**Background**

Our reflected-light microscopes inspect wafers, polished metal and circuit boards. Inspectors want one 20x objective that shows the surface in brightfield and, at the turn of a lever, shows scratches and dust in darkfield. We need a 20x brightfield/darkfield microscope objective, about 2,000 a year.

**Goals**

- 20x with our 180 mm tube lens, infinity corrected, no cover glass.
- Resolve 1 µm detail in green light.
- Fill the 22 mm eyepieces, so a 1.1 mm specimen field, with at most 0.1 wave rms error at its edge.
- At least 10 mm free in front, for tall components.
- In darkfield, a clean mirror surface looks black. Light must reach it from nearly all round, with gaps of at most 10% in total.
- Factory cost of €300 or less.

**Constraints**

- Nosepiece thread 26 mm x 36 threads per inch, 55 degree form, right hand, with room for 4.5 mm of thread.
- Specimen 45 mm from the nosepiece face, within 0.1 mm, so that focus holds when objectives are changed.
- The illuminator sends brightfield light down the middle. For darkfield it sends a parallel hollow beam, 20 mm inside and 24 mm outside.
- At most 36 mm across, to clear neighbouring objectives, and 150 g, for the motorised nosepiece.
- Screwed in by hand, with up to 500 N mm at the seat.
- Room use at 5 to 40 °C. Dust is blown off, and the glass and outside are wiped with ethanol. No immersion.
- A painted colour band shows the magnification.

We build optical instruments. We have CNC lathes, mills, presses and an assembly room with optical benches. Regular suppliers cast, mould, grind, plate, anodise, vacuum-coat and cut metal, plastic and glass, and make lenses to order.

---

Heights are in mm from the rear end of the mounting thread. The nosepiece face is at 4.5 and the specimen at 49.5.

**What the optics must do**

1. **Focal length 9, aperture 0.40.** 180 / 20 = 9 mm. Resolving 1 µm needs a numerical aperture of 0.61 x 0.546 / 1 = 0.33. I take 0.40, which gives 0.83 µm and leaves room for errors. The imaging cone is then 23.6 degrees each side, and the rear stop is 2 x 9 x 0.40 = 7.2 across.

2. **12 mm free in front.** This beats the 10 asked for, but it exceeds the focal length, so a plain converging lens won't do. A front meniscus and two cemented groups converge the light, and a negative doublet at the rear makes it parallel. That is eight elements in four groups. All are spherical and bought ground and coated, the doublets and triplet ready cemented, which suits the cost. At the front glass the cone from the field's centre is 10.8 wide, and the polished hollow is 11.4.

**Two light paths through one thread**

3. **Darkfield runs round the lenses.** The mounting thread limits the room. Its relief is 24.9 across, and a 0.7 wall leaves 23.5 for light. The lens barrel's flange is 20.3, so the light ring is 20.5 to 23.5.

4. **Three spokes carry the barrel.** Three arc slots, 1.5 wide, pass the light between 1.2 spokes. The spokes, with the slots' round ends, shade about 7% of that ring. Three is the fewest that hold the hub evenly.

5. **A ring mirror bends the light.** A glass ring of index 1.52 that bends it 33 degrees at one face would need a 39 degree slope. Light would leave 72 degrees off square, with strong colour and reflection loss. A slice of a paraboloid focused on the specimen has no colour. It delivers light at 33 to 37 degrees, at least 9 outside the imaging cone, so a mirror surface reflects it past the lens. The light clears the barrel's front edge by nearly 0.3, or by 0.15 when the barrel is set 0.2 forward for focus.

6. **A weak diffuser blurs the lamp's image.** From the mirror the field spans only 1.5 to 1.8 degrees each way (0.55 / 21.5 to 0.55 / 17.5). The etched glass therefore scatters 1 degree rms. Coarse ground glass would leave only a few percent of the light in the field (estimate).

**Setting focus without moving the darkfield**

7. **A separate barrel on a shim.** With the lenses straight in the body and focus set at the nosepiece shoulder, the darkfield focus would shift too. Instead the barrel screws into the hub from the rear, and its flange clamps a brass shim picked from 0.3 to 0.7 and lapped to suit. At 0.3 the nose comes flush with the front ring, never proud of it. At 0.7 the barrel still ends inside the body.

**Keeping four groups on one axis**

8. **Three cells fit closely, matched to their barrel.** The barrel's bore is 16.4 ±0.004 and the fixed cells' rims are 16.395 ±0.006. Picked at random, they could bind by 0.005 or rattle by 0.015. Grinding them closer costs more than gauging each piece and pairing them for 0.003 to 0.007 of play.

9. **One cell is adjustable.** The middle cell is 16.0 across, so it can move 0.2 each way to remove coma. Set screws would find only a 0.8 barrel wall, about two turns of a fine thread. Three fixture pins move the cell instead, and black adhesive then locks it. The barrel has six holes and the body three windows, each 67 degrees wide inside, so three holes lie open wherever the barrel stops.

10. **The rear nut closes the stack.** It presses the cells against the barrel's front lip, and the cells' lengths set the air gaps. The nut also carries the 7.2 stop.

**Outside and grip**

11. **A sleeve covers the windows.** It is 32 across, threads onto the body and stops with its lip on the body's front face. Screwing the objective in also tightens the sleeve. A groove 1.3 wide takes the colour band.

12. **Brass, where weight allows.** Body, barrel, cells, nut and sleeve are brass C360, which cuts cleanly in fine threads and thin walls. The sleeve weighs about 29 g (3.4 cm³ x 8.5), against 9 g in aluminium, and the 150 g limit allows it. Mirror and front ring are aluminium 6061-T6.

**How each piece is made**

- **Body:** turned in two chuckings, then slots and windows are milled. Mounting thread, shoulder, hub register and shim seat share one chucking. Blackened inside, threads and fits masked.
- **Barrel:** turned and cross-drilled, then fine-bored after the holes, so that their burrs don't spoil the bore. Register, flange face and bore share one chucking.
- **Cells:** turned, with seat, bore and rim in one chucking; blackened.
- **Rear nut and front ring:** turned, with two spanner holes each. The nut is blackened and the ring anodised black.
- **Sleeve:** turned, polished and chromed, thread masked.
- **Mirror:** fine-turned, polished and vacuum-coated. Its curve is one arc, open to the tool.
- **Shim:** turned and lapped.
- **Diffuser:** cut from etched sheet glass.
- **Bought:** the four lens groups.

**Order of assembly**

1. Centre each lens group to its cell's rim and cure the glue.
2. Pick fixed cells to suit the barrel. Load front, triplet, middle and rear cells from the rear, then snug the nut.
3. Slip on the shim, screw the barrel into the body, check focus, lap the shim and lock the thread.
4. Centre the middle cell with pins through the windows. Tighten and lock the nut, then fill the barrel's six holes with adhesive, the hidden three from the front with a bent needle.
5. Bed the diffuser in the mirror with three dots of silicone. Drop both in from the front and screw in the front ring with thread lock.
6. Screw on the sleeve with a spot of glue. Test image and dark ground.

**Check against the brief**

- **20x:** met by design, 180 / 9; focal length to be tested.
- **1 µm detail:** met by calculation, 0.83 µm; to be tested.
- **1.1 field, 0.1 wave:** to be tested. I estimate 0.07 at the edge as designed, and 0.09 or less for most units.
- **10 mm free:** met, 12.0 from the front ring's lip.
- **45 ±0.1 to the specimen:** set by the shim; to be tested on every unit.
- **Thread:** met, 4.5 long including its relief.
- **Black ground:** the angles meet it; actual darkness to be tested.
- **Gaps of 10% at most:** met over the ring as a whole, about 7%.
- **36 across, 150 g:** met, 32 and 124 g.
- **500 N mm:** met in the body. At the 0.7 wall, the shear is 500 / (2π x 12.1² x 0.7) = 0.8 MPa. The thread's pull, about 500 / (0.15 x 26) = 130 N, adds 130 / (2π x 12.1 x 0.7) = 2.4 MPa. Even soft C360 yields at about 120 MPa, over 30 times the two together, which also covers the notches at the slots and windows. Unscrewing tends to loosen the sleeve, so its glue joint is to be tested.
- **5 to 40 °C, ethanol:** to be tested.
- **Colour band:** the groove takes it; the paint is still to be specified.
- **€300:** not costed. Suppliers' prices and our machining and pairing times, all at 2,000 a year, must be added up before release. Spherical lenses, turned parts, a metal mirror and pairing instead of grinding serve it.

**Trade-offs I accept**

- Fixed cells don't interchange between units.
- The slots admit about 70% of the illuminator's 20 to 24 ring (97 of 138 mm²), and the innermost 0.25 of that misses the mirror. Of the diffused beam that the mirror turns, about a third misses the field (estimate).
- At the edge of the 1.1 field, about 6% of the imaging beam is clipped (estimate).
- In brightfield the lens faces return a little haze. No face stands square to the beam, but the worst still sends an estimated 2% of its reflection into the field.
- Nothing seals against liquid.
- The last thread lets go without warning, so the user must support the objective when unscrewing it.

design.py (build123d, millimetres) builds the pieces and their assembly, and ends with product, the parts list, where each made piece names the folder of its shop programs. Its other words: bodies: what moves as one, the first standing still; joins: how the copies of a body hold; order: each copy with the way it comes from, and how far; part_of: the larger machine; yearly: how many are made in a year; spec: the ratings, loads, sizes and flows of such a product; tolerances: datums, sizes and fits that matter, by piece.

FILE: design.py
"""20x/0.40 brightfield/darkfield microscope objective, standing on its thread. The front, toward the specimen, is +z."""
import math
from itertools import accumulate

from build123d import *


# Mount: darkfield objective thread W26 x 0.706 (36 tpi, 55 degrees), 45 from the shoulder to the specimen
MOUNT_SIZE, MOUNT_PLAY, MOUNT_PITCH, MOUNT_ANGLE, MOUNT_L, MOUNT_LEAD = 26, 0.1, 0.706, 55, 4.5, 0.5
MOUNT_D = MOUNT_SIZE - MOUNT_PLAY
MOUNT_RELIEF_D, MOUNT_RELIEF_W = 24.9, 1.5
PARFOCAL, WORKING_DISTANCE = 45, 12
FOCUS_Z = MOUNT_L + PARFOCAL
FRONT_Z = FOCUS_Z - WORKING_DISTANCE

# Inner threads and fits
PITCH, LEAD, EDGE = 0.5, 0.35, 0.15
SLEEVE_THREAD, RING_THREAD, BARREL_THREAD, NUT_THREAD = 30, 28, 19, 17
THREAD_PLAY = 0.06  # class 6g/6H: a male thread is cut so much under its size, a female root so much over
REGISTER_PLAY, CELL_PLAY, GLUE_PLAY, CENTRING_PLAY, MIRROR_PLAY = 0.01, 0.005, 0.04, 0.4, 0.08

# Body
SHOULDER_D = 28.5
BODY_D, BODY_L, BODY_THREAD_Z = 29.4, 34.2, (7.3, 11.5)
HUB_D, SEAT_Z, HUB_THREAD_Z, REGISTER_D = 20.5, 2.2, (4.7, 8), 19.1  # the barrel goes in from the rear
SPOKES, SPOKE_W, SLOT_W = 3, 1.2, 1.5
INLET_D = HUB_D + 2 * SLOT_W
SLOT_R = (HUB_D + SLOT_W) / 2
SLOT_ANGLE = 360 / SPOKES - math.degrees((SPOKE_W + SLOT_W) / SLOT_R)
CHANNEL_D, MIRROR_SEAT_D, MIRROR_SEAT_Z, RING_THREAD_L = 26.4, 27.5, 29.7, 3.3
# Each window is 67 degrees wide inside, so three of the barrel's six centring holes lie open however it stands
WINDOWS, WINDOW_R, WINDOW_W, CENTRING_Z = 3, 11, 2, 18.3

# Sleeve
SLEEVE_D, SLEEVE_Z, SLEEVE_L = 32, 6.8, 29.5
CONE_D, CONE_L, SLEEVE_MOUTH_D = 27.7, 1.9, 27.2
GROOVE_Z, GROOVE_W, GROOVE_DEPTH = 17.7, 1.3, 0.25
SLEEVE_BORE, SLEEVE_THREAD_L = 29.5, 5.2

# Darkfield mirror. Its spigot holds the diffuser, and is too wide to enter the front ring if it is put in reversed
DIFFUSER_D, DIFFUSER_BORE, DIFFUSER_T = 24.3, 19, 1  # etched glass that scatters 1 degree rms; the field takes 1.6 degrees each way
SPIGOT_D, SPIGOT_L, RECESS_D, RECESS_L = 26.2, 1.5, 24.6, 1.2
MIRROR_L, MIRROR_D, MIRROR_FLANGE_L = 7.3, 25.2, 1.5
MIRROR_Z = MIRROR_SEAT_Z - SPIGOT_L
MIRROR_F, MIRROR_MOUTH_D = 1.75, 21  # a paraboloid about the specimen: light arrives at 33 to 37 degrees

# Front ring
RING_D, LIP_D, LIP_FOOT_D, LIP_H, OPENING_D, OPENING_L = 27, 22, 22.6, 0.5, 20, 0.8
RING_HOLE_D, RING_HOLE_PCD, RING_HOLE_DEPTH, RING_TURN = 1, 25, 0.9, 101
RING_BORE, RING_BORE_L, RING_SKIRT_L = 25.4, 4.4, 2.8
RING_Z = MIRROR_SEAT_Z + MIRROR_FLANGE_L
RING_L = FRONT_Z - RING_Z

# Inner barrel, with its shim and nut
BARREL_D, BARREL_L, BARREL_MOUTH_D, BARREL_CHAMFER = 18, 35.2, 15.6, 0.2
BARREL_Z, BARREL_BORE, BARREL_LIP_L, FLANGE_D = 0.3, 16.4, 0.8, 20.3
BARREL_RELIEF_D, BARREL_RELIEF_Z, BARREL_RELIEF_W, BARREL_THREAD_L = 18.3, 4, 1.3, 2.9
BARREL_THREAD_Z = BARREL_RELIEF_Z + BARREL_RELIEF_W, BARREL_RELIEF_Z + BARREL_RELIEF_W + BARREL_THREAD_L
SPANNER_W, SPANNER_DEPTH, NUT_ENTRY_D, NUT_THREAD_Z = 1.5, 0.7, 17.2, (0.8, 4.1)
CENTRING_HOLES, CENTRING_D = 2 * WINDOWS, 1.5
SHIM_BORE, SHIM_T = 19.3, 0.5
FLANGE_L = SEAT_Z - SHIM_T - BARREL_Z
NUT_Z = BARREL_Z + NUT_THREAD_Z[0]
NUT_L, STOP_D, STOP_L, STOP_FLARE_D = 2.8, 7.2, 0.4, 9  # the stop is 2 x f x NA
NUT_HOLE_D, NUT_HOLE_PCD, NUT_HOLE_DEPTH = 1.2, 13.2, 1.3

# Lens groups from the rear: f 9, NA 0.40. A radius above 0 is centred toward the specimen; "hollow" is the
# diameter of a concave face inside its flat land, "clear" the bore of the seat. They are ground to order, the
# diameter +0 -0.02 and a group's thickness within 0.03. Every face stands well off square to the beam, so that
# none mirrors the illuminator into the image. Radii and thicknesses
REAR = dict(d=12, z=6, radii=(-6.8, -450, -12.7), thick=(4.7, 3.6), hollow=8.4, clear=8.6)
MIDDLE = dict(d=14, z=14.6, radii=(-29.6, 25.1, -12.5), thick=(4.3, 4.7), hollow=12.4, clear=12.6)
TRIPLET = dict(d=14, z=23.9, radii=(24.8, -13.2, 11.7, -39.9), thick=(4, 1, 4.6), clear=13.4)
FRONT = dict(d=13.2, z=33.9, radii=(10.6, 24.2), thick=(2.6,), hollow=11.4, clear=12.5)

# The stack between nut and lip, from the rear. The front cell's nose has a gutter for the lens's glue, and its
# skirt, which reaches over the triplet, guides it down the barrel
REAR_CELL_L, MIDDLE_CELL_L, TRIPLET_CELL_L, FRONT_CELL_L, SKIRT_BORE, SKIRT_L = 9.1, 10.9, 6.1, 7.3, 14.4, 3.5
NOSE_D, GUTTER_D, GUTTER_DEPTH = 15.4, 14.4, 0.5
REAR_CELL_Z, MIDDLE_CELL_Z, TRIPLET_CELL_Z, FRONT_CELL_Z = accumulate((NUT_Z + NUT_L, REAR_CELL_L, MIDDLE_CELL_L, TRIPLET_CELL_L))
CELL_D = BARREL_BORE - CELL_PLAY  # turned to suit the gauged bore
BORE_LIMIT, RIM_LIMIT = 0.004, 0.006  # plus or minus, on the barrel's bore and the fixed cells' rims
FRONT_FLANGE_L = BARREL_Z + BARREL_L - BARREL_LIP_L - FRONT_CELL_Z


def sag(radius, d):
    """How far a spherical face stands ahead of its vertex at diameter d."""
    return radius - math.copysign(math.sqrt(radius**2 - d**2 / 4), radius)


def mirror_point(d):
    """The mirror's (diameter, z) at diameter d."""
    return d, FOCUS_Z + MIRROR_F - d**2 / (16 * MIRROR_F) - MIRROR_Z


def pocket(group, cell_z, length):
    """A cell's inside: the clear bore, the seat under the group's rear face, and the bore that it is glued in."""
    radius, d = group["radii"][0], group["d"] + GLUE_PLAY
    seat = group["z"] + sag(radius, group["hollow" if radius < 0 else "clear"]) - cell_z
    return [(group["clear"], 0), (group["clear"], seat), (d, seat), (d, length, EDGE)]


def rim(d, length, edge=EDGE):
    return [(d, 0, edge), (d, length, edge)]


# Turned outlines, rear to front: (diameter, z), or (diameter, z, chamfer)
BODY_OUT = [(MOUNT_D, 0, MOUNT_LEAD), (MOUNT_D, MOUNT_L), (SHOULDER_D, MOUNT_L, EDGE), (SHOULDER_D, BODY_THREAD_Z[0]),
            (SLEEVE_THREAD, BODY_THREAD_Z[0], LEAD), (SLEEVE_THREAD, BODY_THREAD_Z[1] - LEAD), (BODY_D, BODY_THREAD_Z[1]),
            (BODY_D, BODY_L, EDGE)]
HUB_IN = [(INLET_D, 0, EDGE), (INLET_D, SEAT_Z), (REGISTER_D, SEAT_Z, EDGE), (REGISTER_D, HUB_THREAD_Z[0]),
          (BARREL_THREAD, HUB_THREAD_Z[0]), (BARREL_THREAD, HUB_THREAD_Z[1])]
CHANNEL_IN = [(CHANNEL_D, HUB_THREAD_Z[1]), (CHANNEL_D, MIRROR_SEAT_Z), (MIRROR_SEAT_D, MIRROR_SEAT_Z),
              (MIRROR_SEAT_D, BODY_L - RING_THREAD_L), (RING_THREAD, BODY_L - RING_THREAD_L), (RING_THREAD, BODY_L)]
SLEEVE_OUT = [(SLEEVE_D, 0, EDGE), (SLEEVE_D, SLEEVE_L - CONE_L), (CONE_D, SLEEVE_L)]
SLEEVE_IN = [(SLEEVE_THREAD, 0), (SLEEVE_THREAD, SLEEVE_THREAD_L), (SLEEVE_BORE, SLEEVE_THREAD_L),
             (SLEEVE_BORE, BODY_L - SLEEVE_Z), (SLEEVE_MOUTH_D, BODY_L - SLEEVE_Z), (SLEEVE_MOUTH_D, SLEEVE_L)]
RING_OUT = [(RING_THREAD, 0, LEAD), (RING_THREAD, RING_SKIRT_L, LEAD), (RING_D, RING_SKIRT_L),
            (RING_D, RING_L - LIP_H, EDGE), (LIP_FOOT_D, RING_L - LIP_H), (LIP_D, RING_L)]
RING_IN = [(RING_BORE, 0, EDGE), (RING_BORE, RING_BORE_L), (MIRROR_MOUTH_D, RING_BORE_L),
           (OPENING_D, RING_L - OPENING_L), (OPENING_D, RING_L, EDGE)]
MIRROR_OUT = [(SPIGOT_D, 0, EDGE), (SPIGOT_D, SPIGOT_L), (MIRROR_SEAT_D - MIRROR_PLAY, SPIGOT_L, EDGE),
              (MIRROR_SEAT_D - MIRROR_PLAY, SPIGOT_L + MIRROR_FLANGE_L, EDGE), (MIRROR_D, SPIGOT_L + MIRROR_FLANGE_L), (MIRROR_D, MIRROR_L, EDGE)]
MIRROR_RECESS = [(RECESS_D, 0, EDGE), (RECESS_D, RECESS_L), (INLET_D, RECESS_L)]
MIRROR_ARC = [mirror_point(d) for d in (INLET_D, (INLET_D + MIRROR_MOUTH_D) / 2, MIRROR_MOUTH_D)]
BARREL_OUT = [*rim(FLANGE_D, FLANGE_L), (REGISTER_D - REGISTER_PLAY, FLANGE_L), (REGISTER_D - REGISTER_PLAY, BARREL_RELIEF_Z, EDGE),
              (BARREL_RELIEF_D, BARREL_RELIEF_Z), (BARREL_RELIEF_D, BARREL_THREAD_Z[0]), (BARREL_THREAD, BARREL_THREAD_Z[0]),
              (BARREL_THREAD, BARREL_THREAD_Z[1], LEAD), (BARREL_D, BARREL_THREAD_Z[1]), (BARREL_D, BARREL_L, BARREL_CHAMFER)]
BARREL_IN = [(NUT_ENTRY_D, 0), (NUT_ENTRY_D, NUT_THREAD_Z[0]), (NUT_THREAD, NUT_THREAD_Z[0]), (NUT_THREAD, NUT_THREAD_Z[1]),
             (BARREL_BORE, NUT_THREAD_Z[1]), (BARREL_BORE, BARREL_L - BARREL_LIP_L),
             (BARREL_MOUTH_D, BARREL_L - BARREL_LIP_L), (BARREL_MOUTH_D, BARREL_L)]
NUT_OUT = rim(NUT_THREAD, NUT_L, LEAD)
NUT_IN = [(STOP_FLARE_D, 0), (STOP_D, NUT_L - STOP_L), (STOP_D, NUT_L)]
SHIM = [(FLANGE_D, 0), (FLANGE_D, SHIM_T)], [(SHIM_BORE, 0), (SHIM_BORE, SHIM_T)]
REAR_CELL = rim(CELL_D, REAR_CELL_L), pocket(REAR, REAR_CELL_Z, REAR_CELL_L)
MIDDLE_CELL = rim(BARREL_BORE - CENTRING_PLAY, MIDDLE_CELL_L), pocket(MIDDLE, MIDDLE_CELL_Z, MIDDLE_CELL_L)
TRIPLET_CELL = rim(CELL_D, TRIPLET_CELL_L), pocket(TRIPLET, TRIPLET_CELL_Z, TRIPLET_CELL_L)
FRONT_CELL = (rim(CELL_D, FRONT_FLANGE_L) + [(NOSE_D, FRONT_FLANGE_L), (NOSE_D, FRONT_CELL_L, EDGE)],
              pocket(FRONT, FRONT_CELL_Z, FRONT_CELL_L - GUTTER_DEPTH) + [(GUTTER_D, FRONT_CELL_L - GUTTER_DEPTH), (GUTTER_D, FRONT_CELL_L)])
SKIRT = [(SKIRT_BORE, 0, EDGE), (SKIRT_BORE, SKIRT_L), (FRONT["clear"], SKIRT_L)]


def chamfered(points):
    """An outline as (radius, z), each chamfered corner replaced by its two ends."""
    corners = [Vector(p[0] / 2, p[1]) for p in points]
    result = []
    for i, (point, corner) in enumerate(zip(points, corners)):
        beside = corners[i - 1], corners[(i + 1) % len(corners)]
        result += [corner + (other - corner).normalized() * point[2] for other in beside] if point[2:] else [corner]
    return [(v.X, v.Y) for v in result]


def half_section(outside, inside):
    with BuildSketch(Plane.XZ) as section:
        Polygon(*chamfered(outside + inside[::-1]), align=None)
    return section.sketch


def groove(d, z, width):
    """The section of an outside groove with its floor at diameter d."""
    return half_section([(SLEEVE_D + 1, z), (SLEEVE_D + 1, z + width)], [(d, z), (d, z + width)])


def make_body():
    with BuildPart() as body:
        revolve(half_section(BODY_OUT, HUB_IN + CHANNEL_IN), Axis.Z)
        revolve(groove(MOUNT_RELIEF_D, MOUNT_L - MOUNT_RELIEF_W, MOUNT_RELIEF_W), Axis.Z, mode=Mode.SUBTRACT)
        with BuildSketch():  # darkfield inlets between the spokes
            for i in range(SPOKES):
                with BuildLine(mode=Mode.PRIVATE):
                    arc = CenterArc((0, 0), SLOT_R, i * 360 / SPOKES, SLOT_ANGLE)
                SlotArc(arc, SLOT_W)
        extrude(amount=HUB_THREAD_Z[1], mode=Mode.SUBTRACT)
        with BuildSketch(Plane.XY.offset(CENTRING_Z)):  # windows for the centring pins, under the sleeve
            with PolarLocations(WINDOW_R, WINDOWS):
                Rectangle(BODY_D / 2, BODY_D, align=(Align.MIN, Align.CENTER))
        extrude(amount=WINDOW_W / 2, both=True, mode=Mode.SUBTRACT)
    return body.part


def make_sleeve():
    with BuildPart() as sleeve:
        revolve(half_section(SLEEVE_OUT, SLEEVE_IN), Axis.Z)
        revolve(groove(SLEEVE_D - 2 * GROOVE_DEPTH, GROOVE_Z, GROOVE_W), Axis.Z, mode=Mode.SUBTRACT)
    return sleeve.part


def make_front_ring():
    with BuildPart() as ring:
        revolve(half_section(RING_OUT, RING_IN), Axis.Z)
        with BuildSketch(Plane.XY.offset(RING_L - LIP_H)):  # pin spanner holes
            with PolarLocations(RING_HOLE_PCD / 2, 2):
                Circle(RING_HOLE_D / 2)
        extrude(amount=-RING_HOLE_DEPTH, mode=Mode.SUBTRACT)
    return ring.part


def make_ring_mirror():
    with BuildPart() as mirror:
        with BuildSketch(Plane.XZ):
            with BuildLine():
                Polyline(chamfered([MIRROR_ARC[0], *MIRROR_RECESS[::-1], *MIRROR_OUT, MIRROR_ARC[-1]]))
                ThreePointArc(*chamfered(MIRROR_ARC))
            make_face()
        revolve(axis=Axis.Z)
    return mirror.part


def make_diffuser():
    with BuildPart() as diffuser:
        with BuildSketch():
            Circle(DIFFUSER_D / 2)
            Circle(DIFFUSER_BORE / 2, mode=Mode.SUBTRACT)
        extrude(amount=DIFFUSER_T)
    return diffuser.part


def make_barrel():
    with BuildPart() as barrel:
        revolve(half_section(BARREL_OUT, BARREL_IN), Axis.Z)
        with BuildSketch():  # spanner slots in the flange
            Rectangle(INLET_D, SPANNER_W)
        extrude(amount=SPANNER_DEPTH, mode=Mode.SUBTRACT)
        with Locations((0, 0, CENTRING_Z - BARREL_Z)), PolarLocations(BARREL_D / 2, CENTRING_HOLES):
            # the middle cell is nudged through these holes to remove coma
            Cylinder(CENTRING_D / 2, BARREL_D / 2, rotation=(0, 90, 0), mode=Mode.SUBTRACT)
    return barrel.part


def make_rear_nut():
    with BuildPart() as nut:
        revolve(half_section(NUT_OUT, NUT_IN), Axis.Z)
        with BuildSketch():  # pin spanner holes
            with PolarLocations(NUT_HOLE_PCD / 2, 2):
                Circle(NUT_HOLE_D / 2)
        extrude(amount=NUT_HOLE_DEPTH, mode=Mode.SUBTRACT)
    return nut.part


def plain_ring(outside, inside):
    with BuildPart() as ring:
        revolve(half_section(outside, inside), Axis.Z)
    return ring.part


def make_shim():
    return plain_ring(*SHIM)


def make_rear_cell():
    return plain_ring(*REAR_CELL)


def make_middle_cell():
    return plain_ring(*MIDDLE_CELL)


def make_triplet_cell():
    return plain_ring(*TRIPLET_CELL)


def make_front_cell():
    outside, inside = FRONT_CELL
    return plain_ring(outside, SKIRT + inside[1:])


def make_lens(group, i):
    """Element i of a group, about the group's rear vertex. A hollow face toward the air ends in a flat land."""
    radii, r = group["radii"], group["d"] / 2
    with BuildPart() as lens:
        with BuildSketch(Plane.XZ):
            with BuildLine():
                vertices, rims = [], []
                for k in (i, i + 1):
                    z = sum(group["thick"][:k])
                    hollow = k == 0 and radii[k] < 0 or k == len(radii) - 1 and radii[k] > 0
                    d = group["hollow" if hollow else "d"]
                    face = TangentArc((0, z), (d / 2, z + sag(radii[k], d)), tangent=(1, 0))
                    vertices.append(face @ 0)
                    land = (face @ 1).Y
                    seated = hollow and k == 0  # a bevel clears the corner of the seat
                    rims.append((r, land + EDGE if seated else land))
                    if seated:
                        Polyline(face @ 1, (r - EDGE, land), rims[-1])
                    elif hollow:
                        Line(face @ 1, rims[-1])
                Line(*vertices)
                Line(*rims)
            make_face()
        revolve(axis=Axis.Z)
    return lens.part


if __name__ == "__main__":
    assembly = Compound(children=[
        Location((0, 0, 0)) * make_body(),  # Body-1
        Location((0, 0, SLEEVE_Z)) * make_sleeve(),  # Sleeve-1
        Location((0, 0, RING_Z), (0, 0, RING_TURN)) * make_front_ring(),  # Front ring-1
        Location((0, 0, MIRROR_Z)) * make_ring_mirror(),  # Ring mirror-1
        Location((0, 0, MIRROR_Z + RECESS_L - DIFFUSER_T)) * make_diffuser(),  # Diffuser-1
        Location((0, 0, SEAT_Z - SHIM_T)) * make_shim(),  # Parfocal shim-1
        Location((0, 0, BARREL_Z)) * make_barrel(),  # Inner barrel-1
        Location((0, 0, NUT_Z)) * make_rear_nut(),  # Rear nut-1
        Location((0, 0, REAR_CELL_Z)) * make_rear_cell(),  # Rear cell-1
        Location((0, 0, MIDDLE_CELL_Z)) * make_middle_cell(),  # Middle cell-1
        Location((0, 0, TRIPLET_CELL_Z)) * make_triplet_cell(),  # Triplet cell-1
        Location((0, 0, FRONT_CELL_Z)) * make_front_cell(),  # Front cell-1
        Location((0, 0, REAR["z"])) * make_lens(REAR, 0),  # Rear crown lens-1
        Location((0, 0, REAR["z"])) * make_lens(REAR, 1),  # Rear flint lens-1
        Location((0, 0, MIDDLE["z"])) * make_lens(MIDDLE, 0),  # Middle flint lens-1
        Location((0, 0, MIDDLE["z"])) * make_lens(MIDDLE, 1),  # Middle crown lens-1
        Location((0, 0, TRIPLET["z"])) * make_lens(TRIPLET, 0),  # Triplet rear lens-1
        Location((0, 0, TRIPLET["z"])) * make_lens(TRIPLET, 1),  # Triplet flint lens-1
        Location((0, 0, TRIPLET["z"])) * make_lens(TRIPLET, 2),  # Triplet front lens-1
        Location((0, 0, FRONT["z"])) * make_lens(FRONT, 0),  # Front lens-1
    ])


def thread(male, d, z0, z1, pitch=PITCH):
    return {"male": male, "d": d, "pitch": pitch, "from": [0, 0, z0], "to": [0, 0, z1]}


def black_brass(folder, *threads):
    return {"folder": folder, "material": "brass C360", "finish": "blackened brass", "threads": list(threads)}


def glass(name, grams):
    return {"bought": name + ", coated 400-700 nm, edge and lands inked black", "material": "glass", "finish": "clear glass", "grams": grams}


def limits(d, z, limit, face_d=CELL_D - 1, face_z=0):
    """A close band on diameter d, which is the second datum; the first is the face that the piece seats on."""
    at = [0, d / 2, z]
    return {"datums": [[0, face_d / 2, face_z], at], "features": [{"at": at, "size": [-limit, limit]}]}


def put(*copies, way=1, travel=40):
    return {"put": list(copies), "from": [0, 0, way], "travel": travel}


def mounted(name, cell, *lenses):
    return {"group": name, "steps": [{"put": [cell]}, put(*lenses, travel=15)]}


REAR_UNIT = "cemented doublet lens 12 mm, glasses 773496 and 847238"
MIDDLE_UNIT = "cemented doublet lens 14 mm, glasses 673382 and 497816"
TRIPLET_UNIT = "cemented triplet lens 14 mm, glasses 497816, 738323 and 595677"
GRIP_AT = [SLEEVE_D / 2, 0, SLEEVE_Z + SLEEVE_L / 2]
SEATED = round(360 * (MOUNT_L - MOUNT_LEAD) / MOUNT_PITCH, -1)

product = {
    "name": "20x/0.40 brightfield/darkfield microscope objective",
    "yearly": 2000,
    "part_of": "reflected-light microscope",
    "pieces": {
        "Body": {"folder": "body", "material": "brass C360", "finish": "brass", "inside": "blackened brass", "threads": [
            thread(True, MOUNT_D, 0, MOUNT_L - MOUNT_RELIEF_W, MOUNT_PITCH), thread(True, SLEEVE_THREAD, *BODY_THREAD_Z),
            thread(False, BARREL_THREAD, *HUB_THREAD_Z), thread(False, RING_THREAD, BODY_L - RING_THREAD_L, BODY_L)]},
        "Sleeve": {"folder": "sleeve", "material": "brass C360", "finish": "chrome",
                   "threads": [thread(False, SLEEVE_THREAD, 0, SLEEVE_THREAD_L)]},
        "Front ring": {"folder": "front_ring", "material": "aluminium 6061-T6", "finish": "black anodised",
                       "threads": [thread(True, RING_THREAD, 0, RING_SKIRT_L)]},
        "Ring mirror": {"folder": "ring_mirror", "material": "aluminium 6061-T6", "finish": "polished aluminium"},
        "Diffuser": {"folder": "diffuser", "material": "soda-lime glass", "finish": "frosted glass"},
        # One of the thicknesses from 0.3 to 0.7 is picked and lapped to set the parfocal distance; the middle one is drawn
        "Parfocal shim": {"folder": "shim", "material": "brass C360", "finish": "brass"},
        "Inner barrel": black_brass("barrel", thread(True, BARREL_THREAD, *BARREL_THREAD_Z), thread(False, NUT_THREAD, *NUT_THREAD_Z)),
        "Rear nut": black_brass("rear_nut", thread(True, NUT_THREAD, 0, NUT_L)),
        "Rear cell": black_brass("rear_cell"),
        "Middle cell": black_brass("middle_cell"),
        "Triplet cell": black_brass("triplet_cell"),
        "Front cell": black_brass("front_cell"),
        "Rear crown lens": glass(REAR_UNIT, 2.8),
        "Rear flint lens": glass(REAR_UNIT, 1.2),
        "Middle flint lens": glass(MIDDLE_UNIT, 2.4),
        "Middle crown lens": glass(MIDDLE_UNIT, 1.8),
        "Triplet rear lens": glass(TRIPLET_UNIT, 1.4),
        "Triplet flint lens": glass(TRIPLET_UNIT, 1.5),
        "Triplet front lens": glass(TRIPLET_UNIT, 2),
        "Front lens": glass("meniscus lens 13.2 mm, glass 883408", 1.5),
    },
    # Every bore and rim is gauged, and each barrel is given the cells that leave it 0.003 to 0.007 of play
    "tolerances": {
        "Inner barrel": limits(BARREL_BORE, BARREL_L / 3, BORE_LIMIT, (SHIM_BORE + FLANGE_D) / 2, FLANGE_L),
        "Rear cell": limits(CELL_D, REAR_CELL_L / 2, RIM_LIMIT),
        "Triplet cell": limits(CELL_D, TRIPLET_CELL_L / 2, RIM_LIMIT),
        "Front cell": limits(CELL_D, FRONT_FLANGE_L / 2, RIM_LIMIT),
    },
    "bodies": {"objective": ["Body-1"]},
    "joins": [
        # Optical cement; the groups are bought already cemented
        ["Triplet front lens-1", "Triplet flint lens-1", "glue"],
        ["Triplet rear lens-1", "Triplet flint lens-1", "glue"],
        ["Middle crown lens-1", "Middle flint lens-1", "glue"],
        ["Rear flint lens-1", "Rear crown lens-1", "glue"],
        # Each group is shifted on its seat until it runs true to the cell's rim within 0.002, and the glue is then cured
        ["Front lens-1", "Front cell-1", "glue"],
        ["Triplet flint lens-1", "Triplet cell-1", "glue"],
        ["Middle flint lens-1", "Middle cell-1", "glue"],
        ["Rear crown lens-1", "Rear cell-1", "glue"],
        # Three dots of silicone in the gap round the rim, which takes up the metal's growth with heat
        ["Diffuser-1", "Ring mirror-1", "glue"],
        # Black adhesive fills the centring holes, which are drawn open
        ["Middle cell-1", "Inner barrel-1", "glue"],
        # Thread lock
        ["Rear nut-1", "Inner barrel-1", "glue"],
        ["Inner barrel-1", "Body-1", "glue"],
        ["Front ring-1", "Body-1", "glue"],
        ["Sleeve-1", "Body-1", "glue"],
    ],
    "order": [
        mounted("front group", "Front cell-1", "Front lens-1"),
        mounted("triplet group", "Triplet cell-1", "Triplet rear lens-1", "Triplet flint lens-1", "Triplet front lens-1"),
        mounted("middle group", "Middle cell-1", "Middle flint lens-1", "Middle crown lens-1"),
        mounted("rear group", "Rear cell-1", "Rear crown lens-1", "Rear flint lens-1"),
        {"group": "imaging unit", "steps": [{"put": ["Inner barrel-1"]}, *[put(copy, way=-1) for copy in (
            "@front group", "@triplet group", "@middle group", "@rear group", "Rear nut-1")], put("Parfocal shim-1")]},
        {"group": "condenser", "steps": [{"put": ["Ring mirror-1"]}, put("Diffuser-1", way=-1, travel=15)]},
        {"put": ["Body-1"]},
        put("@imaging unit", way=-1),
        *[put(copy) for copy in ("@condenser", "Front ring-1", "Sleeve-1")],
    ],
    "spec": {
        "size": [SLEEVE_D, SLEEVE_D, FRONT_Z],
        "grams": 124,
        "mates": [["Body-1", f"M{MOUNT_SIZE}x{MOUNT_PITCH}"]],  # sold as M26; its form is Whitworth, 55 degrees
        "wetted": [],
        "meets": ["ethanol"],
        "range_c": [5, 40],
        "acts": [
            {"act": "lift", "mate": "bench", "from": 0, "to": 50, "grip": "Sleeve-1", "at": GRIP_AT, "by": ["weight"],
             "curve": [[0, 1.2], [50, 1.2]], "source": "worked"},
            {"act": "screw into the nosepiece", "mate": "nosepiece", "from": 0, "to": SEATED, "grip": "Sleeve-1", "at": GRIP_AT,
             "by": ["thread friction", "shoulder on the nosepiece"],
             "curve": [[0, 5], [SEATED - 5, 10], [SEATED, 350]], "source": "estimated"},
            {"act": "unscrew from the nosepiece", "mate": "nosepiece", "from": SEATED, "to": 0, "grip": "Sleeve-1", "at": GRIP_AT,
             "by": ["shoulder on the nosepiece", "thread friction"],
             "curve": [[SEATED, 280], [SEATED - 5, 10], [0, 5]], "source": "estimated"},
            {"act": "wipe the front lens", "mate": "lens tissue", "from": 0, "to": 5, "grip": "Front lens-1", "hold": "Sleeve-1",
             "at": [0, 0, FRONT["z"] + sum(FRONT["thick"])], "by": ["tissue on glass"], "curve": [[0, 0.3], [5, 0.2]], "source": "estimated"},
        ],
    },
}
